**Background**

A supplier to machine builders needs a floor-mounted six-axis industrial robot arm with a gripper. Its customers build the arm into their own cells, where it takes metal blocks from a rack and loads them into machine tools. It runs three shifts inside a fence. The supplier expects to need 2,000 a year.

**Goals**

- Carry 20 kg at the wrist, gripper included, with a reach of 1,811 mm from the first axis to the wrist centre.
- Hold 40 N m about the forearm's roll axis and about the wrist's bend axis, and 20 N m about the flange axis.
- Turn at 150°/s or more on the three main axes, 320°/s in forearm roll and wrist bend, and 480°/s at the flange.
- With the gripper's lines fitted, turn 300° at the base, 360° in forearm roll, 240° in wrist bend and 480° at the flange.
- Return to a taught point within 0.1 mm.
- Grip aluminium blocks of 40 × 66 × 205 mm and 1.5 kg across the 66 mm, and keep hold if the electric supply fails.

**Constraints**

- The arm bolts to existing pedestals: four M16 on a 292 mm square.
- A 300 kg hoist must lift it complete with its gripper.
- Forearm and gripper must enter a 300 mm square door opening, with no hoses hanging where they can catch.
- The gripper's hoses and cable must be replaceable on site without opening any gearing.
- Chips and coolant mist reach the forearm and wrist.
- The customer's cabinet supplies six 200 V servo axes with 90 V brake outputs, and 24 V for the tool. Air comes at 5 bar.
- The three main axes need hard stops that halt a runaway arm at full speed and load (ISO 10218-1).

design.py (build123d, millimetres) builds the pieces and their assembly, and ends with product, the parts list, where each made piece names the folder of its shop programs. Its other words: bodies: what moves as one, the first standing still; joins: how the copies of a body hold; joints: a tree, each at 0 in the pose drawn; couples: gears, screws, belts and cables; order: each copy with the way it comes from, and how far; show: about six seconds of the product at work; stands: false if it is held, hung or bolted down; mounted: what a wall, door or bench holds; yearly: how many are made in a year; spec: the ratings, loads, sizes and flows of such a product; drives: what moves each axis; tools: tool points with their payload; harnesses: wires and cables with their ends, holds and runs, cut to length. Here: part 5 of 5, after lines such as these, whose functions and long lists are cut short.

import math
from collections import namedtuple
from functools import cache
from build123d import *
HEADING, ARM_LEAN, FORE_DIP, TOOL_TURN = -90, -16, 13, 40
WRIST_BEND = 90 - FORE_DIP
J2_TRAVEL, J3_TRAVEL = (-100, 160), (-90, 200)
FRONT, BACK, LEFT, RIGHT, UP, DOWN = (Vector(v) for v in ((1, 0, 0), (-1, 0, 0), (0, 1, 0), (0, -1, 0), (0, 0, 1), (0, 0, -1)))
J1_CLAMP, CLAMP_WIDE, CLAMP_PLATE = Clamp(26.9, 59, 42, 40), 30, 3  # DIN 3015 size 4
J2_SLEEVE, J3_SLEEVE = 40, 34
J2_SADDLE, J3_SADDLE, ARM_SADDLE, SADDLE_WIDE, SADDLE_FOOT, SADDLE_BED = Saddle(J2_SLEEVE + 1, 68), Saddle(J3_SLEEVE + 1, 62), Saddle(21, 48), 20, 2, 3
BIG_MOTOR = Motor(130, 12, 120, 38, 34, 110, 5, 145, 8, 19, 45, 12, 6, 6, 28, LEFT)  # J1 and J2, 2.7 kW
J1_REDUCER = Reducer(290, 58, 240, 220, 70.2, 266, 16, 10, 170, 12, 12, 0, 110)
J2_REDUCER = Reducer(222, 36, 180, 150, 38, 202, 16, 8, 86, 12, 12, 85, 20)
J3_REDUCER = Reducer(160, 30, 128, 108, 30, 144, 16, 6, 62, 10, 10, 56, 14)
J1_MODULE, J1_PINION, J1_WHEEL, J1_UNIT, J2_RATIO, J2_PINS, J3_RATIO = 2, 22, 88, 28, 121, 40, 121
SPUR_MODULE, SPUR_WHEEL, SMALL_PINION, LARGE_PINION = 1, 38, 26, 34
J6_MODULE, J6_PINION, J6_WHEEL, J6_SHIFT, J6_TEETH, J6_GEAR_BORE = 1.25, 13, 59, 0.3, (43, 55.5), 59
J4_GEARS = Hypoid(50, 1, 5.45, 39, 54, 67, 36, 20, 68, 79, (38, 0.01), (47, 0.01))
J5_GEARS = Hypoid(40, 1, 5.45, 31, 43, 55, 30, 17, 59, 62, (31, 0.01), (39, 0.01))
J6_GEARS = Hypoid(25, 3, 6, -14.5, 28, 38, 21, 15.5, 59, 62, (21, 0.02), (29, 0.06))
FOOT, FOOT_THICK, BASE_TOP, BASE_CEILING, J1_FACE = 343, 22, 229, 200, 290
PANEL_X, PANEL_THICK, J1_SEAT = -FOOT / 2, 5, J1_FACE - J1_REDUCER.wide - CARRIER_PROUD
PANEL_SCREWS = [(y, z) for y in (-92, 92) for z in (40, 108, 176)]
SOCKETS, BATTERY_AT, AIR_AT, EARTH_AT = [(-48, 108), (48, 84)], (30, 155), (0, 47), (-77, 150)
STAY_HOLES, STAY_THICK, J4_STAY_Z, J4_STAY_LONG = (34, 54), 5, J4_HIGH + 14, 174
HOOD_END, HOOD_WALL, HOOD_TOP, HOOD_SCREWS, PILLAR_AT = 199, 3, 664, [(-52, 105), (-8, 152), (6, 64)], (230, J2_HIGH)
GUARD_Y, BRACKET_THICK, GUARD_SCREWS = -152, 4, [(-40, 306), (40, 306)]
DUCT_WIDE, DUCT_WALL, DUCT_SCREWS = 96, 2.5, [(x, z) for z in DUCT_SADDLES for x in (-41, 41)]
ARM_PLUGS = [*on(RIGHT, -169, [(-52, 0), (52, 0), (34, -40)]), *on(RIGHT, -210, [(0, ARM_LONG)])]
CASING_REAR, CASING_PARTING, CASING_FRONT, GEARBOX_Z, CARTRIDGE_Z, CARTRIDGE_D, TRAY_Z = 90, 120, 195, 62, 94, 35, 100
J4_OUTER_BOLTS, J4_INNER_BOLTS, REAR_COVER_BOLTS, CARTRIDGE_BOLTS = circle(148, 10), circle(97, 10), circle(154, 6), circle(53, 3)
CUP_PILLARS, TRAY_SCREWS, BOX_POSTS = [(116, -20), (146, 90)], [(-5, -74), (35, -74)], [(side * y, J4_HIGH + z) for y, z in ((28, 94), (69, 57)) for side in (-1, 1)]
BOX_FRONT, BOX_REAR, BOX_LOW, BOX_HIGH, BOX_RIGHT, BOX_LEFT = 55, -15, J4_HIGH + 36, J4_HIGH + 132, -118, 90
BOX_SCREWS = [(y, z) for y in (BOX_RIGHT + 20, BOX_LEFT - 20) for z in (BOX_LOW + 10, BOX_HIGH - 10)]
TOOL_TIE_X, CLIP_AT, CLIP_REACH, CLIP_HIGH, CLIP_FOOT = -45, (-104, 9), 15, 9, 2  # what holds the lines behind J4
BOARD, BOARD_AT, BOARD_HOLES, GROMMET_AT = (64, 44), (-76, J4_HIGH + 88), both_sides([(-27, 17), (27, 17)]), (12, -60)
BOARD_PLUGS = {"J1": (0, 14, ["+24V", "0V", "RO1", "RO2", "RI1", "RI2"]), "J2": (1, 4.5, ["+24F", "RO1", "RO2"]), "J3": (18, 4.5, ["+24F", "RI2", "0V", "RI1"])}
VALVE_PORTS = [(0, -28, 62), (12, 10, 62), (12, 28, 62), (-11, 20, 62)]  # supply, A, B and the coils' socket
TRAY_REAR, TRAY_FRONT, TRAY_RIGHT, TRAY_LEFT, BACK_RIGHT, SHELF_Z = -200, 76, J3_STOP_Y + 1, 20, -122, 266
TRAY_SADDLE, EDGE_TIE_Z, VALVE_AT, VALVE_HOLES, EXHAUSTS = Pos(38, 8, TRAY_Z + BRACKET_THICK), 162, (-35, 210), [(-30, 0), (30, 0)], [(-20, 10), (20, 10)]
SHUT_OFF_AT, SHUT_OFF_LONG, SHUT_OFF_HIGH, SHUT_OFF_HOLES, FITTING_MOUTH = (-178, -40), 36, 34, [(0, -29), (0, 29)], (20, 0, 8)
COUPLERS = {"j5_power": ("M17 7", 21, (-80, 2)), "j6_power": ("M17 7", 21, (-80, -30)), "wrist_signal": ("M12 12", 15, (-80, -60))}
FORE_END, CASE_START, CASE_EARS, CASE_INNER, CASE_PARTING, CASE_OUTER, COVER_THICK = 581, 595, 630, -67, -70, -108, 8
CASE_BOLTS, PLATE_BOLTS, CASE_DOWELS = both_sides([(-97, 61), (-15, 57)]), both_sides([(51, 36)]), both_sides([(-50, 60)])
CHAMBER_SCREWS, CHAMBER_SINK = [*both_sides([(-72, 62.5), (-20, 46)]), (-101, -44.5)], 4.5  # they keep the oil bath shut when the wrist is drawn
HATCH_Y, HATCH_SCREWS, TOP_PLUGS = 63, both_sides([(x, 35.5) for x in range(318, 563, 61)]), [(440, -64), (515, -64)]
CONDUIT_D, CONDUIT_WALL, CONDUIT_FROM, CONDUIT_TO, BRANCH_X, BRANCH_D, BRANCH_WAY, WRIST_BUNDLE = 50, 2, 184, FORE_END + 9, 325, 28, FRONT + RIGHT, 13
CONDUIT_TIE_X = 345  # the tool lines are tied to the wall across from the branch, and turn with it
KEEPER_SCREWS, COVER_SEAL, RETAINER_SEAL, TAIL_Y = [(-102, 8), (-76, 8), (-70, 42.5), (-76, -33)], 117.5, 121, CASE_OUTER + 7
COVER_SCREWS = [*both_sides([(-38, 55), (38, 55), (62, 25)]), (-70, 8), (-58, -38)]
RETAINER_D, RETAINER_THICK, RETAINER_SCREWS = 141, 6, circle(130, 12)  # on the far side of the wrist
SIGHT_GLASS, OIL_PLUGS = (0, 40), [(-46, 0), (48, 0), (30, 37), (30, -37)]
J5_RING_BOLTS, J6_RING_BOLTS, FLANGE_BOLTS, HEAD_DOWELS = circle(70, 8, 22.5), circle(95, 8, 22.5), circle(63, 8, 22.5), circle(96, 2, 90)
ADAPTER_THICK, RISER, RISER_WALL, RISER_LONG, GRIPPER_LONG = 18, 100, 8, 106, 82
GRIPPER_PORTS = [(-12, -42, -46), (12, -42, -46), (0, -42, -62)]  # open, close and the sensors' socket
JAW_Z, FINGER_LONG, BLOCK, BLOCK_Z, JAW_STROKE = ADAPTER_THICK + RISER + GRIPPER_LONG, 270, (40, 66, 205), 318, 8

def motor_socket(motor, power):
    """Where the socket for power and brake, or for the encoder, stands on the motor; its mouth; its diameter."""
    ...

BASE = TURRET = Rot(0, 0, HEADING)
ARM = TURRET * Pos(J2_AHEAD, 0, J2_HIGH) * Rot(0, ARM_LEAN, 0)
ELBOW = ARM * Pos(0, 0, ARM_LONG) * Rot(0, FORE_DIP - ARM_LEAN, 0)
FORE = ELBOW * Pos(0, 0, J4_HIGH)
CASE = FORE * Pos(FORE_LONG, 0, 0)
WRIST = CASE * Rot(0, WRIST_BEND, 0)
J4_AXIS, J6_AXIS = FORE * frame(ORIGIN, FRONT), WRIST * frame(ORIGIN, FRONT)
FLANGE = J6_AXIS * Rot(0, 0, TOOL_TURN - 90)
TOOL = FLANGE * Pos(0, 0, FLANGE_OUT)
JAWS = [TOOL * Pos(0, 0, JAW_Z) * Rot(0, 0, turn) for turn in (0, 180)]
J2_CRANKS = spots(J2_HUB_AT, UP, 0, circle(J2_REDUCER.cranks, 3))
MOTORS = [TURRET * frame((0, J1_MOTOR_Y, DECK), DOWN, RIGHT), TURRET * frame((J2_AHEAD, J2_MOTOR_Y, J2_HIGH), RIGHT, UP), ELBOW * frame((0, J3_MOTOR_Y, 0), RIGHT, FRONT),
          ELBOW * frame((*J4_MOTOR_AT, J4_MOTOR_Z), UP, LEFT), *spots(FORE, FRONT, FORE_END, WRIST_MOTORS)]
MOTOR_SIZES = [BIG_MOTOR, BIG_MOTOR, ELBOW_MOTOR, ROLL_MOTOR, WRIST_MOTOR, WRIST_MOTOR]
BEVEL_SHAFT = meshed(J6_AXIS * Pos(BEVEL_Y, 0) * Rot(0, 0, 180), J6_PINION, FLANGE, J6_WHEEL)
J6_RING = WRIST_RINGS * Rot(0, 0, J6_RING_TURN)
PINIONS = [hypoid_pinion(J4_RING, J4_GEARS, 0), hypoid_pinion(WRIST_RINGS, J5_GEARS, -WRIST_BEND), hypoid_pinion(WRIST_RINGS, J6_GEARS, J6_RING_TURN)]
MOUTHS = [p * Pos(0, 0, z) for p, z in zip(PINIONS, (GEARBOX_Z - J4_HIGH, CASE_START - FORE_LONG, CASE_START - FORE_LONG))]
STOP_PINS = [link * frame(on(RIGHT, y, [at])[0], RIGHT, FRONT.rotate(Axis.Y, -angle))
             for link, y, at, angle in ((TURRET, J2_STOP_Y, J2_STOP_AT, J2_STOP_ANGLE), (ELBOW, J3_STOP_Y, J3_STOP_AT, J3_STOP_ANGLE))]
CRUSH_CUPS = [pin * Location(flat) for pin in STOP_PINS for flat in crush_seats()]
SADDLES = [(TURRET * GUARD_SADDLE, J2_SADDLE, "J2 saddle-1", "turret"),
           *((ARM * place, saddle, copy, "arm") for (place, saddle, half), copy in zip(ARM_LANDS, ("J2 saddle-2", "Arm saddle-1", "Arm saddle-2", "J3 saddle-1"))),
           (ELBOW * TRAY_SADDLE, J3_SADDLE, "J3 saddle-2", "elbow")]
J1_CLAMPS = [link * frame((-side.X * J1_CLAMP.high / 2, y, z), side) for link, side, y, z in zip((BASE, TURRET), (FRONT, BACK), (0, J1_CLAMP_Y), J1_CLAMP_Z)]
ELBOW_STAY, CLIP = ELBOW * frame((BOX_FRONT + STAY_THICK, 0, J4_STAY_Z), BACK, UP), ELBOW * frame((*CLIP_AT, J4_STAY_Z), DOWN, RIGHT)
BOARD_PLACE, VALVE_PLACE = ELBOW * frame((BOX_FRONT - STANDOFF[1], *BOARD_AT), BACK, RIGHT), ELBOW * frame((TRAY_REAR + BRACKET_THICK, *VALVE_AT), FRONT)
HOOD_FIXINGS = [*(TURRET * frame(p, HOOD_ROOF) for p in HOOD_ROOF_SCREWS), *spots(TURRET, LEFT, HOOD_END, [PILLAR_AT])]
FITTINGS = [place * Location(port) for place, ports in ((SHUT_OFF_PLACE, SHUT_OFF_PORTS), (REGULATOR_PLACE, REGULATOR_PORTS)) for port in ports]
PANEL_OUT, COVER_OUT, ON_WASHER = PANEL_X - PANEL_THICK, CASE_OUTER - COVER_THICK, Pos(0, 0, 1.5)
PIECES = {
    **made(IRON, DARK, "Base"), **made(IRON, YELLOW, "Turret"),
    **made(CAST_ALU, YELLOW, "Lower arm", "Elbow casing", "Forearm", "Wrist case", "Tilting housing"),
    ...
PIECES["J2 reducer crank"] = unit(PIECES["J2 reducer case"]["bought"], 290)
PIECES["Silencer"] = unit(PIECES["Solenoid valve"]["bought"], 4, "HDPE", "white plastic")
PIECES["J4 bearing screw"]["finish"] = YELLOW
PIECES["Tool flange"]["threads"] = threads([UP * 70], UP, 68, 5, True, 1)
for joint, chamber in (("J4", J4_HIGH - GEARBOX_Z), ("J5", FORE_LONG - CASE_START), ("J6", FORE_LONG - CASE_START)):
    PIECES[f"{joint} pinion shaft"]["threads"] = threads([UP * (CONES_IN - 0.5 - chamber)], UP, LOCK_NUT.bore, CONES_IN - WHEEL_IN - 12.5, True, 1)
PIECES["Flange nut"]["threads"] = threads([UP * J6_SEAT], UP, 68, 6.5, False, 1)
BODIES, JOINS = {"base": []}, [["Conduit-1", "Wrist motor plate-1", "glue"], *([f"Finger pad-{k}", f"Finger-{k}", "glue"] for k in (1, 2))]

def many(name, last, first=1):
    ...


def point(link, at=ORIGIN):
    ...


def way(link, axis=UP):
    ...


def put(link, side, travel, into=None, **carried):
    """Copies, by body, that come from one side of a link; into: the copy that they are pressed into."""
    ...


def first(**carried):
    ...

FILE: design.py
def put_round(link, moves, **carried):
    return first(**carried) | {"path": [list(Vector(way(link, move)) * move.length) for move in moves]}


def group(name, link, side, travel, *steps):
    return {"group": name, "steps": list(steps)}, {"put": [f"@{name}"], "from": way(link, side), "travel": travel}


def put_bearing(link, side, travel, name, k, inner, outer):
    return put(link, side, travel, **{inner: f"{name} inner-{k}", outer: f"{name} outer-{k}"})


def put_motor(joint, name, k, body, travel, o_ring_copy, screws, *on_shaft):
    """The motor gets its gear on the bench, and goes onto its O-ring."""
    at, rotor = MOTORS[joint - 1], f"j{joint}_rotor"
    return (put(at, DOWN, 10, **{body: o_ring_copy}),
            *group(f"J{joint} motor", at, DOWN, travel, first(**{body: [f"{name} {part}-{k}" for part in ("stator", "brake", "encoder")], rotor: f"{name} rotor-{k}"}),
                   *(put(at, UP, 90, **{rotor: copy}) for copy in on_shaft)),
            put(at, DOWN, 30, **{body: screws}))


def put_pinion(joint, body):
    at, shaft, k = PINIONS[joint - 4], f"j{joint}_pinion", 2 * joint - 7
    return group(f"J{joint} pinion", at, DOWN, 220, first(**{shaft: f"J{joint} pinion shaft-1"}), put_bearing(at, DOWN, 50, "Pinion bearing", k, shaft, body),
                 put_bearing(at, DOWN, 40, "Pinion bearing", k + 1, shaft, body), *(put(at, DOWN, 30, **{shaft: f"{name}-{joint - 3}"}) for name in ("Support ring", "Pinion lock nut")),
                 put(at, FRONT, 10, **{shaft: f"Key-{joint - 3}"}))


def put_wheel(joint):
    return (put(PINIONS[joint - 4], DOWN, 30, **{f"j{joint}_pinion": f"{name}-{joint - 3}"}) for name in ("Spur wheel", "Gear washer", "Gear screw"))


def put_stop(joint, body):
    at, k, steps = STOP_PINS[joint - 2], joint - 1, []
    for j in (1, 2):
        flat, cup = CRUSH_CUPS[2 * k + j - 3], f"J{joint} crush cup-{j}"
        steps += [put(flat, UP, 10, **{body: cup}), put(flat, UP, 60, **{body: f"Crush cup screw-{2 * k + j - 2}"})]
        if joint == 2:
            steps.append(put(flat, UP, 10, cup, **{body: f"J2 stop buffer-{j}"}))
    return (*group(f"J{joint} stop", at, UP, 35, first(**{body: f"Stop pin-{k}"}), *steps), put(at, UP, 80, **{body: many("Stop pin screw", 2 * k, 2 * k - 1)}))


# Every screw and the flange nut get thread locker. The flush plugs, the two tubes and the oil joints with no room for an O-ring (J4 bearing's faces,
# flange housing, J6 bearing ring) get anaerobic sealant. Neither film is drawn
ORDER = [
    first(base="Base-1"),
    put(BASE, UP, 20, "Base-1", base="Cable tube-1"),
    put(BASE, UP, 170, base=["J1 hub O-ring-1", "J1 stop-1"]),
    put(BASE, UP, 40, base=many("Stop screw", 2)),
    *group("turret", TURRET, UP, 170,
           first(turret="Turret-1"),
           put(TURRET, DOWN, 80, "Turret-1", turret="J1 lip seal-1"),
           put_bearing(TURRET, DOWN, 70, "Centre bearing", 1, "centre_gear", "turret"),
           put(TURRET, DOWN, 20, turret=["J1 case O-ring-1"]),
           *group("J1 reducer", TURRET, DOWN, 70,
                  first(turret="J1 reducer case-1", base="J1 reducer carrier-1", centre_gear="J1 reducer input-1"),
                  put(TURRET, UP, 40, centre_gear="Centre gear-1"),
                  put(TURRET, UP, 30, centre_gear=[*many("Centre gear screw", 6), "Centre spacer-1"])),
           put(TURRET, DOWN, 80, turret=[*many("J1 case screw", J1_REDUCER.case_count), "J1 stop dog-1"])),
    put(BASE, DOWN, 50, base=many("J1 hub screw", J1_REDUCER.hub_count)),
    *put_motor(1, "Main motor", 1, "turret", 70, "Main motor O-ring-1", many("Main motor screw", 4), "J1 pinion-1", "J1 pinion washer-1", "J1 pinion screw-1"),
    *put_stop(2, "turret"),
    put(TURRET, RIGHT, 30, turret="Cable guard-1"),
    put(TURRET, RIGHT, 20, turret=many("Bracket screw", 2)),
    put(TURRET, RIGHT, 20, turret="J2 hub O-ring-1"),
    *group("lower arm", ARM, RIGHT, 40,
           first(arm="Lower arm-1"),
           put(ARM, LEFT, 40, arm=["J2 case O-ring-1", "J3 case O-ring-1"]),
           put(ARM, LEFT, 50, arm="J2 reducer case-1", turret="J2 reducer carrier-1", **{f"j2_crank_{k}": f"J2 reducer crank-{k}" for k in (1, 2, 3)}),
           put(ARM, LEFT, 50, arm="J3 reducer case-1", elbow="J3 reducer carrier-1"),
           put(ARM, LEFT, 60, arm=many("J2 case screw", J2_REDUCER.case_count) + many("J3 case screw", J3_REDUCER.case_count))),
    put(TURRET, LEFT, 70, turret=many("J2 hub screw", J2_REDUCER.hub_count)),
    *put_motor(2, "Main motor", 2, "turret", 170, "Main motor O-ring-2", many("Main motor screw", 8, 5), "J2 input gear-1", "J2 input screw-1"),
    *group("elbow", ELBOW, LEFT, 40,
           first(elbow="Elbow casing-1"),
           put(ELBOW, RIGHT, 20, elbow="J3 hub O-ring-1"),
           put(ELBOW, RIGHT, 30, "Elbow casing-1", elbow="Diamond pin-1"),
           *put_stop(3, "elbow"),
           *(put(ELBOW, RIGHT, 40, elbow=copies) for copies in ("J3 stop boot-1", many("Boot washer", 2), many("Boot screw", 2))),
           put(ELBOW, DOWN, 20, "Elbow casing-1", elbow=many("Plate dowel", 2)),
           *group("J4 cartridge", ELBOW, DOWN, 160, first(elbow="Pinion cartridge-1"), put(ELBOW, DOWN, 90, "Pinion cartridge-1", elbow="Pinion needle bearing-1"), *put_pinion(4, "elbow")),
           *(put(ELBOW, DOWN, 50, elbow=copies) for copies in ("Shim ring-1", "J4 bearing keeper-1", many("Cartridge screw", len(CARTRIDGE_BOLTS)))),
           *put_wheel(4),
           put(ELBOW, DOWN, 10, elbow="J4 plate O-ring-1"),
           put(ELBOW, DOWN, 20, elbow="J4 motor plate-1"),
           put(ELBOW, DOWN, 30, elbow=[*many("J4 plate screw", 4), "Oil plug-5"]),
           *put_motor(4, "J4 motor", 1, "elbow", 50, "Small motor O-ring-1", many("Small motor screw", 4), "Large motor pinion-1", "Gear washer-4", "Gear screw-4")),
    put(ELBOW, LEFT, 30, elbow="J3 hub washer-1"),
    put(ELBOW, LEFT, 60, elbow=many("J3 hub screw", J3_REDUCER.hub_count)),
    *put_motor(3, "J3 motor", 1, "elbow", 110, "J3 motor O-ring-1", many("J3 motor screw", 4), "J3 input gear-1", "J3 input screw-1"),
    *group("J4 spindle", FORE, FRONT, 130,
           first(forearm="J4 ring gear-1"),
           put(FORE, FRONT, 110, "J4 ring gear-1", forearm="J4 tube-1"),
           put(FORE, FRONT, 20, forearm="J4 ring shim-1"),
           put_bearing(FORE, FRONT, 30, "J4 bearing", 1, "forearm", "elbow")),
    *group("J4 seal", FORE, FRONT, 20, first(elbow="J4 seal ring-1"), put(FORE, BACK, 20, "J4 seal ring-1", elbow="J4 front lip seal-1")),
    put(FORE, FRONT, 50, elbow=many("J4 bearing screw", len(J4_OUTER_BOLTS))),
    *group("forearm", FORE, FRONT, 30,
           first(forearm="Forearm-1"),
           put(FORE, BACK, 25, "Forearm-1", forearm=["J4 wear sleeve-1", "Conduit lip seal-1"]),
           put(FORE, FRONT, 20, "Forearm-1", forearm=many("Link dowel", 2))),
    put(FORE, BACK, 130, forearm=many("Forearm screw", len(J4_INNER_BOLTS))),
    put(FORE, BACK, 20, elbow="J4 rear O-ring-1"),
    *group("J4 rear cover", FORE, BACK, 30, first(elbow="J4 rear cover-1"), put(FORE, FRONT, 20, "J4 rear cover-1", elbow="J4 rear lip seal-1")),

    put(FORE, BACK, 20, elbow=many("Rear cover screw", len(REAR_COVER_BOLTS)) + many("Box spacer", len(BOX_POSTS))),
    *group("wrist", FORE, FRONT, 410,
           first(forearm="Wrist case-1"),
           put(FORE, BACK, 20, "Wrist case-1", forearm=many("Plate dowel", 4, 3)),
           put(FORE, BACK, 190, "Wrist case-1", forearm=many("Pinion needle bearing", 3, 2)),
           *put_pinion(5, "forearm"), *put_pinion(6, "forearm"),
           *(put(FORE, BACK, 50, forearm=copies) for copies in (many("Shim ring", 3, 2), "Wrist bearing keeper-1", many("Keeper screw", len(KEEPER_SCREWS)))),
           *put_wheel(5), *put_wheel(6),
           put(CASE, LEFT, 10, forearm="J5 retainer O-ring-1"),
           *group("tilting housing", WRIST, LEFT, 60,
                  first(wrist="Tilting housing-1"),
                  put(WRIST, FRONT, 20, "Tilting housing-1", wrist=many("Wrist dowel", 2)),
                  put(WRIST, FRONT, 40, wrist="Wear ring-1"),
                  put(WRIST, FRONT, 30, "Tilting housing-1", wrist="J6 rear lip seal-1"),
                  put(WRIST, FRONT, 40, "Tilting housing-1", wrist="Needle bearing-1"),
                  put(WRIST, RIGHT, 10, "Tilting housing-1", wrist="J5 wear sleeve-1"),
                  put(WRIST, FRONT, 50, bevel_shaft="Bevel shaft-1"),
                  put_round(BEVEL_SHAFT, [FRONT * 5, DOWN * 15, FRONT * 30], bevel_shaft="Mitre key-1"),
                  *(put_round(WRIST, [BACK * 18, RIGHT * 50], bevel_shaft=copy) for copy in ("Mitre gear-1", "Gear washer-8")),
                  put(WRIST, BACK, 80, bevel_shaft="Gear screw-8"),
                  put(WRIST, BACK, 20, wrist="Grease plug-3"),
                  *group("J5 retainer", WRIST, RIGHT, 20, first(forearm="J5 retainer-1"), put(CASE, LEFT, 10, "J5 retainer-1", forearm="J5 lip seal-1")),
                  put(WRIST, RIGHT, 10, wrist="J5 hub shim-1"),
                  *group("J5 ring", WRIST, RIGHT, 40,
                         first(wrist="J5 ring gear-1"),
                         put(WRIST, LEFT, 20, wrist="J5 bearing shim-1"),
                         put_bearing(WRIST, LEFT, 20, "J5 bearing", 1, "wrist", "forearm")),
                  put(WRIST, RIGHT, 30, wrist=many("J5 ring screw", len(J5_RING_BOLTS))),
                  *group("J6 ring", WRIST, RIGHT, 40,
                         first(j6_ring="J6 ring gear-1"),
                         put(WRIST, LEFT, 20, j6_ring=many("Mitre dowel", 2)),
                         *group("driving mitre", WRIST, LEFT, 20,
                                first(j6_ring="Driving mitre gear-1"),
                                put(WRIST, RIGHT, 20, j6_ring="Mitre shim-1"),
                                put_bearing(WRIST, RIGHT, 20, "Ring bearing", 1, "j6_ring", "wrist"),
                                put(WRIST, RIGHT, 20, j6_ring="Mitre shim-2")),
                         *(put(WRIST, LEFT, 20, j6_ring=f"Gear {part}-7") for part in ("washer", "screw")),
                         put_bearing(WRIST, RIGHT, 10, "Tail bearing", 1, "j6_ring", "forearm"))),
           # The head is tilted by hand to bare each screw to the driver.
           *(put_round(CASE, [LEFT * 13, Vector(x, 0, z)], forearm=f"Retainer screw-{k}") for k, (x, z) in enumerate(RETAINER_SCREWS, 1)),
           put(CASE, RIGHT, 10, forearm=["Wrist cover O-ring-1", "Tail wave spring-1"]),
           put(CASE, RIGHT, 20, forearm="Wrist cover-1"),
           put(CASE, RIGHT, 20, forearm=[*many("Wrist cover screw", len(COVER_SCREWS)), *many("Oil plug", len(OIL_PLUGS)), "Oil sight glass-1"]),
           put(WRIST, FRONT, 10, bevel_shaft="Nose shim-1"),
           *group("flange", WRIST, FRONT, 50,
                  first(wrist="J6 bearing ring-1"),
                  put_bearing(WRIST, BACK, 20, "J6 bearing", 1, "flange", "wrist"),
                  *group("tool flange", WRIST, FRONT, 70, first(flange="Tool flange-1"), put(TOOL, UP, 20, "Tool flange-1", flange="Wrist dowel-3")),
                  put(WRIST, BACK, 50, flange="Flange nut-1"),
                  put(WRIST, FRONT, 20, "J6 bearing ring-1", wrist="J6 front lip seal-1"),
                  put(WRIST, BACK, 50, wrist="Flange housing-1"),
                  put_bearing(WRIST, BACK, 10, "Nose bearing", 1, "bevel_shaft", "wrist"),
                  put(FLANGE, FRONT, 10, flange="Key-4"),
                  put(WRIST, BACK, 30, "Tool flange-1", flange="J6 gear-1")),
           put(WRIST, FRONT, 60, wrist=many("J6 ring screw", len(J6_RING_BOLTS))),
           *group("wrist motor plate", FORE, BACK, 20, first(forearm="Wrist motor plate-1"), put(FORE, FRONT, 10, forearm="Chamber O-ring-1")),
           put(FORE, BACK, 30, forearm=many("Chamber screw", len(CHAMBER_SCREWS))),
           *put_motor(5, "Wrist motor", 1, "forearm", 50, "Small motor O-ring-2", many("Small motor screw", 8, 5), "Small motor pinion-1", "Gear washer-5", "Gear screw-5"),
           *put_motor(6, "Wrist motor", 2, "forearm", 50, "Small motor O-ring-3", many("Small motor screw", 12, 9), "Large motor pinion-2", "Gear washer-6", "Gear screw-6"),
           put(FORE, BACK, 20, forearm="Conduit-1"),
           put(FORE, RIGHT, 20, forearm="Branch grommet-1")),
    *(put_round(FORE, [FRONT * 62, UP * z], forearm=f"Wrist case screw-{k}") for k, (y, z) in enumerate(CASE_BOLTS, 1)),
    put(FORE, FRONT, 30, forearm=many("Wrist plate screw", len(PLATE_BOLTS))),
    put(FORE, UP, 10, forearm=many("Blanking screw", 2)),
    put(TURRET, LEFT, 20, turret="Grease plug-1", elbow="Grease plug-2"),
    put(ARM, RIGHT, 20, arm=many("Flush plug", len(ARM_PLUGS))),
    put(ELBOW, BACK, 20, elbow="Flush plug-5"),
    put(TURRET, FRONT, 20, turret="Flush plug-6"),
    put(BASE, RIGHT, 20, base="Flush plug-7"),
    put(TOOL, UP, 20, flange="Tool adapter-1"),
    put(TOOL, UP, 30, flange=many("Adapter screw", len(FLANGE_BOLTS))),
    put(TOOL, UP, 10, flange=many("Centring sleeve", 2)),
    *group("gripper", TOOL, UP, 20,
           first(flange="Gripper body-1", left_jaw="Gripper jaw-1", right_jaw="Gripper jaw-2"),
           put(TOOL, DOWN, 10, flange=many("Centring sleeve", 4, 3)),
           put(TOOL, DOWN, 20, flange="Gripper riser-1"),
           put(TOOL, DOWN, 30, flange=many("Riser screw", 8, 5))),
    put(TOOL, UP, 30, flange=many("Riser screw", 4)),
    *(put(jaw, LEFT, 40, **{body: copies}) for k, (jaw, body) in enumerate(zip(JAWS, ("left_jaw", "right_jaw")), 1)
      for copies in (many("Centring sleeve", 2 * k + 4, 2 * k + 3), f"Finger-{k}", many("Finger screw", 2 * k, 2 * k - 1))),
    put(JAWS[0], RIGHT, 20, left_jaw="Finger pad-1"),
    put(JAWS[1], RIGHT, 20, right_jaw="Finger pad-2"),
    *group("equipment", ELBOW, UP, 20,
           first(elbow="Equipment bracket-1"),
           put(ELBOW, FRONT, 40, elbow=["Solenoid valve-1", *many("Silencer", 2)]),
           put(ELBOW, FRONT, 30, elbow=many("Valve screw", 2)),
           *group("regulator", ELBOW, FRONT, 40, first(elbow="Filter regulator-1"), put(ELBOW, FRONT, 10, elbow="Pressure gauge-1"),
                  put(ELBOW, RIGHT, 10, elbow="Elbow fitting-3"), put(ELBOW, LEFT, 10, elbow="Elbow fitting-4")),
           put(ELBOW, BACK, 20, elbow=many("Regulator screw", 2)),
           put(ELBOW, UP, 20, elbow="Shut-off valve-1"),
           put(ELBOW, UP, 20, elbow=many("Shut-off screw", 2)),
           put(ELBOW, RIGHT, 10, elbow="Elbow fitting-1"),
           put(ELBOW, LEFT, 10, elbow="Elbow fitting-2")),
    put(ELBOW, UP, 20, elbow=many("Equipment screw", 2)),
    *group("valve box", ELBOW, BACK, 30,
           first(elbow="Valve box-1"),
           put(ELBOW, FRONT, 10, "Valve box-1", elbow=many("M4 clinch nut", len(BOX_SCREWS))),
           put(ELBOW, BACK, 10, "Valve box-1", elbow=many("M5 clinch nut", 2)),
           put(ELBOW, DOWN, 10, elbow="Grommet-1"),
           put(ELBOW, FRONT, 160, elbow="Elbow cable stay-1"),
           put(ELBOW, FRONT, 20, elbow=many("Stay screw", 4, 3)),
           put(ELBOW, FRONT, 15, "Valve box-1", elbow=many("Board standoff", 4)),
           put(ELBOW, BACK, 70, elbow="Valve board-1"),
           put(ELBOW, BACK, 10, elbow=many("Board screw", 4))),
    put(ELBOW, BACK, 20, elbow=many("Box screw", len(BOX_POSTS))),
    put(TURRET, BACK, 30, turret="J1 clamp half-2"),
    *(put(at, UP, 50, **{body: copies}) for k, (at, saddle, copy, body) in enumerate(SADDLES, 1) for copies in (copy, many("Saddle screw", 2 * k, 2 * k - 1))),
    *(put(TURRET, BACK, 60, turret=copies) for copies in ("J1 clamp half-4", "J1 clamp plate-2", many("Turret clamp screw", 2))),
    *(put(CLIP, UP, 20, elbow=copy) for copy in ("Harness clip-1", "Clip screw-1")),
    *(put(ARM, RIGHT, 60, arm=copies) for copies in ("Arm cable cover-1", many("Arm cover washer", len(DUCT_SCREWS)), many("Arm cover screw", len(DUCT_SCREWS)))),
    # The harness hangs out of the base while its ends go onto the connector plate; then the plate shuts the base.
    *group("connector plate", BASE, BACK, 140,
           first(base="Connector plate-1"),
           put(BASE, BACK, 130, base=["Power socket-1", "Base socket-1", "Battery box-1", "Air union-1"]),
           put(BASE, BACK, 20, base=many("Socket screw", 10)),
           put(BASE, FRONT, 20, base=["Union nut-1", "Earth lock washer-1", "J1 cable stay-1"]),
           put(BASE, FRONT, 20, base=["Earth screw-1", *many("Stay screw", 2)]),
           *(put(BASE, FRONT, 60, base=copies) for copies in ("J1 clamp half-1", "J1 clamp half-3", "J1 clamp plate-1", many("Base clamp screw", 2)))),
    put(BASE, BACK, 20, base=many("Panel screw", len(PANEL_SCREWS))),
    put(ELBOW, DOWN, 160, elbow=many("J4 cover pillar", len(CUP_PILLARS))),
    put(ELBOW, DOWN, 160, elbow="J4 motor cover-1"),
    *(put(ELBOW, DOWN, 20, elbow=many(f"J4 cover {part}", len(CUP_PILLARS))) for part in ("washer", "screw")),
    put(ELBOW, UP, 160, elbow="Valve box lid-1"),
    put(ELBOW, BACK, 20, elbow=many("Lid screw", len(BOX_SCREWS))),
    put(FORE, LEFT, 20, forearm="Hatch gasket-1"),
    put(FORE, LEFT, 20, forearm="Forearm hatch-1"),
    put(FORE, LEFT, 20, forearm=many("Hatch screw", len(HATCH_SCREWS))),
    put(TURRET, LEFT, 30, turret="Cover pillar-1"),
    *group("cover stay", TURRET, LEFT, 30, first(turret="Cover stay-1"), put(HOOD_FIXINGS[0], DOWN, 10, "Cover stay-1", turret=many("M6 clinch nut", len(HOOD_SCREWS)))),
    put(TURRET, LEFT, 20, turret=many("Bracket screw", 4, 3)),
    put(TURRET, LEFT, 170, turret="Shoulder cover-1"),
    *(put(at, UP, 20, turret=f"Shoulder cover {part}-{k}") for k, at in enumerate(HOOD_FIXINGS, 1) for part in ("washer", "screw")),
    put(TOOL, UP, 160, flange="Block-1"),
]


# ================================================================ axes and drives
def hinge(name, parent, child, link, axis=UP, travel=None, pose=0):
    joint = {"name": name, "type": "hinge", "on": parent, "moves": child, "at": point(link), "axis": way(link, axis)}
    return joint | {"range": [limit - pose for limit in travel]} if travel else joint


JOINTS = [
    hinge("J1", "base", "turret", BASE * Pos(0, 0, J1_FACE), UP, (-168, 168)),
    hinge("J2", "turret", "arm", ARM, LEFT, J2_TRAVEL, ARM_LEAN),
    hinge("J3", "arm", "elbow", ELBOW, RIGHT, J3_TRAVEL, ARM_LEAN - FORE_DIP),
    hinge("J4", "elbow", "forearm", FORE * Pos(CASING_FRONT, 0, 0), FRONT, (-200, 200)),
    hinge("J5", "forearm", "wrist", CASE, LEFT, (-140, 140), WRIST_BEND),
    hinge("J6", "wrist", "flange", TOOL, UP, (-270, 270), TOOL_TURN),
    hinge("centre gear", "turret", "centre_gear", TURRET * Pos(0, 0, 312), DOWN),
    *(hinge(f"J{k} rotor", body, f"j{k}_rotor", at) for k, (at, body) in enumerate(zip(MOTORS, ("turret", "turret", "elbow", "elbow", "forearm", "forearm")), 1)),
    *(hinge(f"J{k} pinion", body, f"j{k}_pinion", at) for k, (at, body) in enumerate(zip(MOUTHS, ("elbow", "forearm", "forearm")), 4)),
    *(hinge(f"J2 crank {k}", "turret", f"j2_crank_{k}", at) for k, at in enumerate(J2_CRANKS, 1)),
    hinge("J6 ring", "wrist", "j6_ring", J6_RING),
    hinge("bevel shaft", "wrist", "bevel_shaft", BEVEL_SHAFT),
    *({"name": f"{side} jaw", "type": "slide", "on": "flange", "moves": f"{side}_jaw", "at": point(at), "axis": way(at, LEFT), "range": [0, JAW_STROKE]} for side, at in zip(("left", "right"), JAWS)),
]


def couple(follows, drive, ratio, follower, driver, **more):
    return {"follows": follows, "drive": drive, "ratio": ratio, "between": [follower, driver], **more}


COUPLES = [
    couple("centre gear", "J1", J1_UNIT, "J1 reducer input-1", "J1 reducer carrier-1", unit=True),
    couple("J1 rotor", "centre gear", -J1_WHEEL / J1_PINION, "J1 pinion-1", "Centre gear-1"),
    # At J2 the carrier stands and the pin ring turns, by one pin for each turn of the cranks.
    *(couple(f"J2 crank {k}", "J2", J2_PINS, f"J2 reducer crank-{k}", "J2 reducer case-1", unit=True) for k in (1, 2, 3)),
    couple("J2 rotor", "J2 crank 1", (J2_RATIO - 1) / J2_PINS, "J2 input gear-1", "J2 reducer crank-1", unit=True),
    couple("J3 rotor", "J3", J3_RATIO - 1, "J3 input gear-1", "J3 reducer carrier-1", unit=True),
    couple("J4 pinion", "J4", J4_GEARS.teeth, "J4 pinion shaft-1", "J4 ring gear-1"),
    couple("J4 rotor", "J4 pinion", -SPUR_WHEEL / LARGE_PINION, "Large motor pinion-1", "Spur wheel-1"),
    couple("J5 pinion", "J5", J5_GEARS.teeth, "J5 pinion shaft-1", "J5 ring gear-1"),
    couple("J5 rotor", "J5 pinion", -SPUR_WHEEL / SMALL_PINION, "Small motor pinion-1", "Spur wheel-2"),
    couple("bevel shaft", "J6", -J6_WHEEL / J6_PINION, "Bevel shaft-1", "J6 gear-1"),
    couple("J6 ring", "bevel shaft", -1, "Driving mitre gear-1", "Mitre gear-1"),
    couple("J6 pinion", "J6 ring", -J6_GEARS.teeth / J6_GEARS.starts, "J6 pinion shaft-1", "J6 ring gear-1"),  # it follows the sum of the ring's turn and J5's
    couple("J6 rotor", "J6 pinion", -SPUR_WHEEL / LARGE_PINION, "Large motor pinion-2", "Spur wheel-3"),
]


def drive(joint, motor, k, rated, peak, speed, **more):
    return {"joint": joint, "by": [f"{motor} stator-{k}", f"{motor} rotor-{k}"], "rated": rated, "peak": peak, "speed": speed, "brake": True, **more}


# Motor torque x ratio x efficiency: J1 11 x 112 x 0.8, J2 11 x 120 x 0.85, J3 4 x 120 x 0.85, J4 1.3 x 55.9 x 0.68, J5 1.3 x 58.5 x 0.68, J6 1.3 x 42.3 x 0.65.
DRIVES = [
    drive("J1", "Main motor", 1, 980, 2400, 195), drive("J2", "Main motor", 2, 1120, 2800, 175), drive("J3", "J3 motor", 1, 405, 1020, 180),
    drive("J4", "J4 motor", 1, 49, 120, 360), drive("J5", "Wrist motor", 1, 51, 120, 360), drive("J6", "Wrist motor", 2, 36, 60, 550, **{"with": "J5"}),
    *({"joint": f"{side} jaw", "by": ["Gripper body-1", f"Gripper jaw-{k}"], "rated": 320, "peak": 400, "speed": 80} for k, side in enumerate(("left", "right"), 1)),
]


# ================================================================ wiring
# Rails, all from the controller cabinet, whose two-channel stop circuit cuts the amplifier and lets the brakes fall in:
#   motors, 200 V three-phase from the six-axis amplifier: J1 and J2 13 A (33 at the peak, on 40 A contacts), J3 5 A (13, on 16 A contacts), J4 to J6 3 A; power socket -> U, V, W and earth of each motor's power plug
#   brakes, 90 V DC from the brake outputs: 0.3 A each; power socket -> pins 4 and 5 of the same plugs
#   encoders, 5 V and 0.2 A each, with a serial pair to the servo processor; signal socket -> one screened cable each; 6 V from the battery box, looped from plug to plug
#   tool, 24 V and 0.5 A, two outputs for the valve's coils and two inputs for the gripper's sensors; signal socket -> valve board -> valve and gripper
#   air, 5 bar; union on the base -> shut-off valve -> filter regulator -> solenoid valve -> two hoses through J4, J5 and J6 to the gripper
def plug(link, copy, kind, at, out, **more):
    return {"on": copy, "by": kind, "at": point(link, at), "out": way(link, out), **more}


def tie(link, copy, at, along):
    return {"tie": copy, "at": point(link, at), "along": way(link, along)}


def breakout(link, at, along):
    return {"at": point(link, at), "along": way(link, along)}


def led(link, *points):
    return [point(link, p) for p in points]


def covered(cover, *via):
    return {"via": list(via), "cover": cover}


# Servo power inserts, 630 V: the pins of U, V, W, earth and the brake. Earth leads and is bonded to the shell: position 3 of the M23 5+PE, the seventh contact of the M17 6+PE.
POWER_PINS = {"M23 6": (1, 2, 6, 3, 4, 5), "M17 7": (1, 2, 3, 7, 4, 5)}


def power_plug(k):
    return "M23 6" if MOTOR_SIZES[k - 1] == BIG_MOTOR else "M17 7"


def motor_plug(k, power):
    motor, (name, copy) = MOTOR_SIZES[k - 1], MOTOR_NAMES[k - 1]
    kind = power_plug(k) if power else "M12 8"
    return plug(MOTORS[k - 1], f"{name} {'brake' if power and motor.exit != DOWN else 'encoder'}-{copy}", kind, motor_socket(motor, power)[1], motor.exit, keyed=f"coded and labelled J{k}")


def fitting(k):
    return plug(FITTINGS[k - 1], f"Elbow fitting-{k}", "fitting", FITTING_MOUTH, FRONT)


def coupler(name, out, **more):
    kind, d, at = COUPLERS[name]
    return {"by": kind, "body": "elbow", "at": point(ELBOW, (*at, TRAY_Z + BRACKET_THICK + d / 2)), "out": way(ELBOW, out), "keyed": f"coded and labelled {name}", **more}


def motor_wires(k, start, end):
    mm2, amps = MOTOR_LEADS[k - 1]
    cores = [("U", mm2, "red", amps), ("V", mm2, "white", amps), ("W", mm2, "black", amps), ("PE", mm2, "green-yellow", 0), ("BK+", 0.5, "blue", 0.3), ("BK-", 0.5, "brown", 0.3)]
    pins = POWER_PINS[power_plug(k)]
    starts = range(6 * k - 5, 6 * k + 1) if start == "power" else pins
    return [[f"J{k} {net}", f"{start}.{a}", f"{end}.{b}", f"{size} mm2 flex 600 V {colour}", load] for a, b, (net, size, colour, load) in zip(starts, pins, cores)]


def battery_wires(*stops):
    """6 V, looped from plug to plug; each stop is a plug and the first of its two pins."""
    return [[net, f"{a}.{p + j}", f"{b}.{q + j}", f"AWG24 PTFE {colour}", 0.01] for (a, p), (b, q) in zip(stops, stops[1:]) for j, (net, colour) in enumerate((("+6V", "red"), ("0V BAT", "black")))]


def encoder_nets(k):
    return [f"J{k} {net}" for net in ("+5V", "SD+", "0V", "SD-")]


def cable(kind, d, start, end, nets, start_pin=1, end_pin=1, amps=0.2, end_pins=None):
    colours = ("brown", "white", "blue", "black", "grey", "pink")
    return {"kind": kind, "d": d, "from": start, "to": end, "cores": [[net, str(start_pin + k), str(end_pins[k] if end_pins else end_pin + k), colours[k], amps] for k, net in enumerate(nets)]}


def hose(d, inside, colour, start, end):
    return {"kind": f"PU hose {d}x{inside} {colour}", "d": d, "from": start, "to": end}


MOTOR_NAMES = [("Main motor", 1), ("Main motor", 2), ("J3 motor", 1), ("J4 motor", 1), ("Wrist motor", 1), ("Wrist motor", 2)]
MOTOR_LEADS = [(4, 13), (4, 13), (0.75, 5), (0.5, 3), (0.5, 3), (0.5, 3)]  # mm2, amps
ARM_AXES, WRIST_AXES, NETS = range(1, 5), (5, 6), {ref: nets for ref, (x, y, nets) in BOARD_PLUGS.items()}
ARM_HARNESS = {
    "name": "Arm harness", "after": "J1 clamp half-2",
    "ends": {
        "power": plug(BASE, "Connector plate-1", "heavy-duty 37", (PANEL_OUT + 18, *SOCKETS[0]), FRONT, drawn="Power socket-1", amps=16, after="Power socket-1"),
        "signal": plug(BASE, "Connector plate-1", "heavy-duty 42", (PANEL_OUT + 18, *SOCKETS[1]), FRONT, drawn="Base socket-1", amps=10, after="Base socket-1"),
        "earth": plug(BASE, "Earth screw-1", "ring M5", (PANEL_X, *EARTH_AT), DOWN, row=way(BASE, FRONT), after="Earth screw-1"),
        "battery": plug(BASE, "Battery box-1", "JST XH 2", (-120, BATTERY_AT[0] + 15, BATTERY_AT[1] - 20), DOWN, row=way(BASE, LEFT), after="Battery box-1"),
        "air": plug(BASE, "Air union-1", "fitting", (PANEL_OUT + 16, *AIR_AT), FRONT, after="Union nut-1"),
        **{f"m{k}": motor_plug(k, True) for k in ARM_AXES}, **{f"e{k}": motor_plug(k, False) for k in ARM_AXES},
        **{name: coupler(name, FRONT, mates=f"Wrist harness.{name}") for name in COUPLERS},
        "supply": fitting(2),
        "tool_in": {"board": "Valve board-1", "ref": "J1"},
    },
    "holds": {
        **{name: {"by": f"J1 clamp half-{k}", "after": f"J1 clamp half-{k}", **breakout(at, UP * J1_CLAMP.high / 2, LEFT)} for name, k, at in zip(("base", "turret"), (3, 4), J1_CLAMPS)},
        **{name: {"by": copy, "after": copy, **breakout(at, UP * (saddle.bore / 2 + SADDLE_BED), LEFT)} for name, (at, saddle, copy, body) in zip(("c1", "c2", "c3", "c4", "c5", "elbow"), SADDLES)},
        "cuff": breakout(TURRET, (-100, -32, 620), Vector(-0.6, -0.1, -0.8).normalized()),  # the J2 sleeve begins here
    },
    "runs": [
        covered("ties", "power", 240, *led(BASE, (-110, -40, 75), (-50, -20, 26)), "base"), covered("ties", "signal", 220, *led(BASE, (-110, 42, 62), (-45, 20, 30)), "base"),
        ["battery", 225, *led(BASE, (-115, 45, 85), (-45, 25, 40)), "base"], ["air", 195, *led(BASE, (-40, 2, 36)), "base"], ["earth", 80, "power"],
        covered("sleeve", "base", 512, *led(BASE, (0, 0, 190), (0, 0, 370)), "turret"),
        covered("braid", "turret", 300, *led(TURRET, (-55, 10, 645), (-125, 28, 570)), "m1"),
        covered("braid", "turret", 235, *led(TURRET, (-45, 15, 640), (-90, 34, 590)), "e1"),
        covered("braid", "turret", 245, *led(TURRET, (-5, 35, 640), (5, 115, 612)), "m2"),
        covered("braid", "turret", 320, *led(TURRET, (-15, 35, 640), (5, 155, 603)), "e2"),
        covered("braid", "turret", 150, *led(TURRET, (-45, -16, 658)), "cuff"),
        covered(f"grey sleeve {J2_SLEEVE}", "cuff", 460, *led(TURRET, (-155, -40, 530), (-200, -45, 430), (-205, -75, 325)), "c1", 600, *led(TURRET, (-20, -235, 400), (85, -250, 520)), "c2"),
        covered("grey sleeve", "c2", 118, "c3", 271, "c4", 102, "c5"),
        covered(f"grey sleeve {J3_SLEEVE}", "c5", 690, *led(ARM, (-55, -255, 810), (-55, -305, 885), (20, -335, 895), (110, -275, 880), (115, -150, 880)), "elbow"),
        covered("braid", "elbow", 110, "m3"), covered("braid", "elbow", 145, "e3"),
        covered("braid", "elbow", 355, *led(ELBOW, (40, 120, 115), (80, 185, 20)), "m4"),
        covered("braid", "elbow", 365, *led(ELBOW, (30, 70, 108), (30, 140, 75), (70, 178, -15)), "e4"),
        ["elbow", 380, *led(ELBOW, (15, 60, 165), (-60, 45, 260)), "supply"],
        ["elbow", 345, *led(ELBOW, (25, 40, 180), (*GROMMET_AT, BOX_LOW)), "tool_in"],
        covered("braid", "elbow", 160, *led(ELBOW, (15, 58, 135)), "j5_power"),
        covered("braid", "elbow", 190, *led(ELBOW, (18, 58, 145)), "j6_power"),
        covered("braid", "elbow", 235, *led(ELBOW, (20, 55, 155)), "wrist_signal"),
    ],
    "wires": [
        *(wire for k in ARM_AXES for wire in motor_wires(k, "power", f"m{k}")),
        *(wire for k in WRIST_AXES for wire in motor_wires(k, "power", f"j{k}_power")),
        ["PE", "power.37", "earth.1", "4 mm2 flex green-yellow", 0],
        *battery_wires(("battery", 1), *((f"e{k}", 5) for k in ARM_AXES), ("wrist_signal", 9)),
    ],
    "cables": [
        *(cable("4x0.2 screened twisted-pair torsion robot cable", 4.5, "signal", f"e{k}", encoder_nets(k), 4 * k - 3) for k in ARM_AXES),
        *(cable("4x0.2 screened twisted-pair torsion robot cable", 4.5, "signal", "wrist_signal", encoder_nets(k), 4 * k - 3, 4 * (k - 5) + 1) for k in WRIST_AXES),
        cable("6x0.14 torsion robot cable", 4.5, "signal", "tool_in", NETS["J1"], 25),
        hose(6, 4, "grey", "air", "supply"),
    ],
}
# It is plugged to the J5 and J6 motors on the bench, and goes into the forearm with the wrist, its tail in the conduit.
WRIST_HARNESS = {
    "name": "Wrist harness", "after": "Conduit-1",
    "ends": {
        **{name: coupler(name, BACK, mates=f"Arm harness.{name}", after="J1 clamp half-2") for name in COUPLERS},
        **{f"m{k}": motor_plug(k, True) for k in WRIST_AXES}, **{f"e{k}": motor_plug(k, False) for k in WRIST_AXES},
    },
    "holds": {
        "bracket": tie(ELBOW, "Equipment bracket-1", (TRAY_REAR + BRACKET_THICK + 7, 11, EDGE_TIE_Z), UP) | {"after": "J1 clamp half-2"},
        "casing": {"by": "Harness clip-1", "after": "Harness clip-1", **breakout(CLIP, UP * CLIP_HIGH, LEFT)},
        "conduit": {"by": "Branch grommet-1", "after": "Branch grommet-1", **breakout(FORE, (BRANCH_X, (CONDUIT_WALL - CONDUIT_D) / 2, 0), BRANCH_WAY)},
    },
    "runs": [
        covered("braid", "j5_power", 90, "bracket"), covered("braid", "j6_power", 100, "bracket"), covered("braid", "wrist_signal", 135, "bracket"),
        covered("sleeve", "bracket", 145, "casing", 442, "conduit"),
        *(["conduit", long, f"{end}{k}"] for k in WRIST_AXES for end, long in (("m", 85), ("e", 105))),
    ],
    "wires": [*(wire for k in WRIST_AXES for wire in motor_wires(k, f"j{k}_power", f"m{k}")), *battery_wires(("wrist_signal", 9), ("e5", 5), ("e6", 5))],
    "cables": [cable("4x0.14 screened twisted-pair torsion robot cable", 3.9, "wrist_signal", f"e{k}", encoder_nets(k), 4 * (k - 5) + 1) for k in WRIST_AXES],
}
# They twist with J4 between the elbow and the conduit, lie free from there through J5 and J6, and are renewed on their own; the hatch bares their tie.
TOOL_LINES = {
    "name": "Tool lines", "after": "J1 clamp half-2",
    "ends": {
        **{f"gripper_{port}": plug(JAWS[0], "Gripper body-1", kind, at, RIGHT) for port, kind, at in zip("abs", ("fitting", "fitting", "M8 4"), GRIPPER_PORTS)},
        **{f"valve_{port}": plug(VALVE_PLACE, "Solenoid valve-1", "fitting", at, UP) for port, at in zip("ab", VALVE_PORTS[1:])},
        "sensor_out": {"board": "Valve board-1", "ref": "J3"},
    },
    "holds": {
        "casing": tie(ELBOW, "Elbow cable stay-1", (TOOL_TIE_X, -7.5, J4_STAY_Z - 5), FRONT),
        "conduit": tie(FORE, "Conduit-1", (CONDUIT_TIE_X, CONDUIT_D / 2 - CONDUIT_WALL - 5, 0), FRONT),
        "riser": tie(TOOL, "Gripper riser-1", (0, -44, ADAPTER_THICK + RISER - RISER_WALL - 5), RIGHT),
    },
    "runs": [
        *([f"gripper_{port}", long, *led(TOOL, (0, -100, 135)), "riser"] for port, long in zip("abs", (145, 145, 115))),
        covered("sleeve", "riser", 805, *led(J6_AXIS, (0, 0, 120), (0, 0, 10)), *led(FORE, (720, 0, 70), (CASE_START, 0, 10)), "conduit", 398, "casing"),
        ["casing", 104, "valve_a"], ["casing", 99, "valve_b"],
        ["casing", 305, *led(ELBOW, (-100, -35, 262), (-20, -60, 255), (*GROMMET_AT, BOX_LOW)), "sensor_out"],
    ],
    "cables": [cable("4x0.14 torsion robot cable", 3.4, "sensor_out", "gripper_s", NETS["J3"], amps=0.02), *(hose(4, 2.5, "black", f"valve_{port}", f"gripper_{port}") for port in "ab")],
}
VALVE_LEAD = {
    "name": "Valve lead", "after": "J1 clamp half-2",
    "ends": {"valve_out": {"board": "Valve board-1", "ref": "J2"}, "coils": plug(VALVE_PLACE, "Solenoid valve-1", "M8 3", VALVE_PORTS[3], UP)},
    "runs": [["valve_out", 215, *led(ELBOW, (*GROMMET_AT, BOX_LOW)), "coils"]],
    "cables": [cable("3x0.25 cable", 3.8, "valve_out", "coils", NETS["J2"], amps=0.1, end_pins=(1, 3, 4))],
}
AIR_LINKS = [{"name": name, "after": "Elbow fitting-2", "ends": {"from": start, "to": end}, "runs": [["from", long, "to"]], "cables": [hose(6, 4, "grey", "from", "to")]}
             for name, start, long, end in (("Regulator hose", fitting(1), 200, fitting(3)),
                                            ("Valve hose", fitting(4), 125, plug(VALVE_PLACE, "Solenoid valve-1", "fitting", VALVE_PORTS[0], UP)))]
HARNESSES = [ARM_HARNESS, WRIST_HARNESS, TOOL_LINES, VALVE_LEAD, *AIR_LINKS]

product = {
    "name": "Six-axis handling robot, 20 kg, 1,811 mm",
    "yearly": 2000,
    "pieces": PIECES, "bodies": BODIES, "joins": JOINS, "joints": JOINTS, "couples": COUPLES, "drives": DRIVES, "order": ORDER, "harnesses": HARNESSES,
    "tools": [{"on": "Tool flange-1", "at": point(TOOL), "payload_kg": 20}],
    "stands": False, "mounted": ["Base-1"],  # bolted to the floor inside a fenced cell
    "show": [{"move": {"J2": 30, "J3": 22, "J5": -8}, "seconds": 1},
             {"move": {"J1": 90, "J2": 10, "J3": 35, "J5": 25, "J6": -40}, "seconds": 1.4},
             {"move": {"J1": 110, "J2": 45, "J3": 58, "J4": 90, "J5": -32, "J6": -220}, "seconds": 1.4},
             {"move": {"J1": -65, "J2": 25, "J3": 25, "J4": 0, "J5": 0, "J6": 50}, "seconds": 1.8},
             {"move": {"J1": 0, "J2": 0, "J3": 0, "J6": 0}, "seconds": 1}],
    "spec": {"grams": 259000,  # 250 kg for the arm, and an estimated 9 kg for gripper, block, valve and box
             "loads": [{"on": "Tool flange-1", "newtons": 196, "way": list(DOWN), "at": point(TOOL)}]},
}
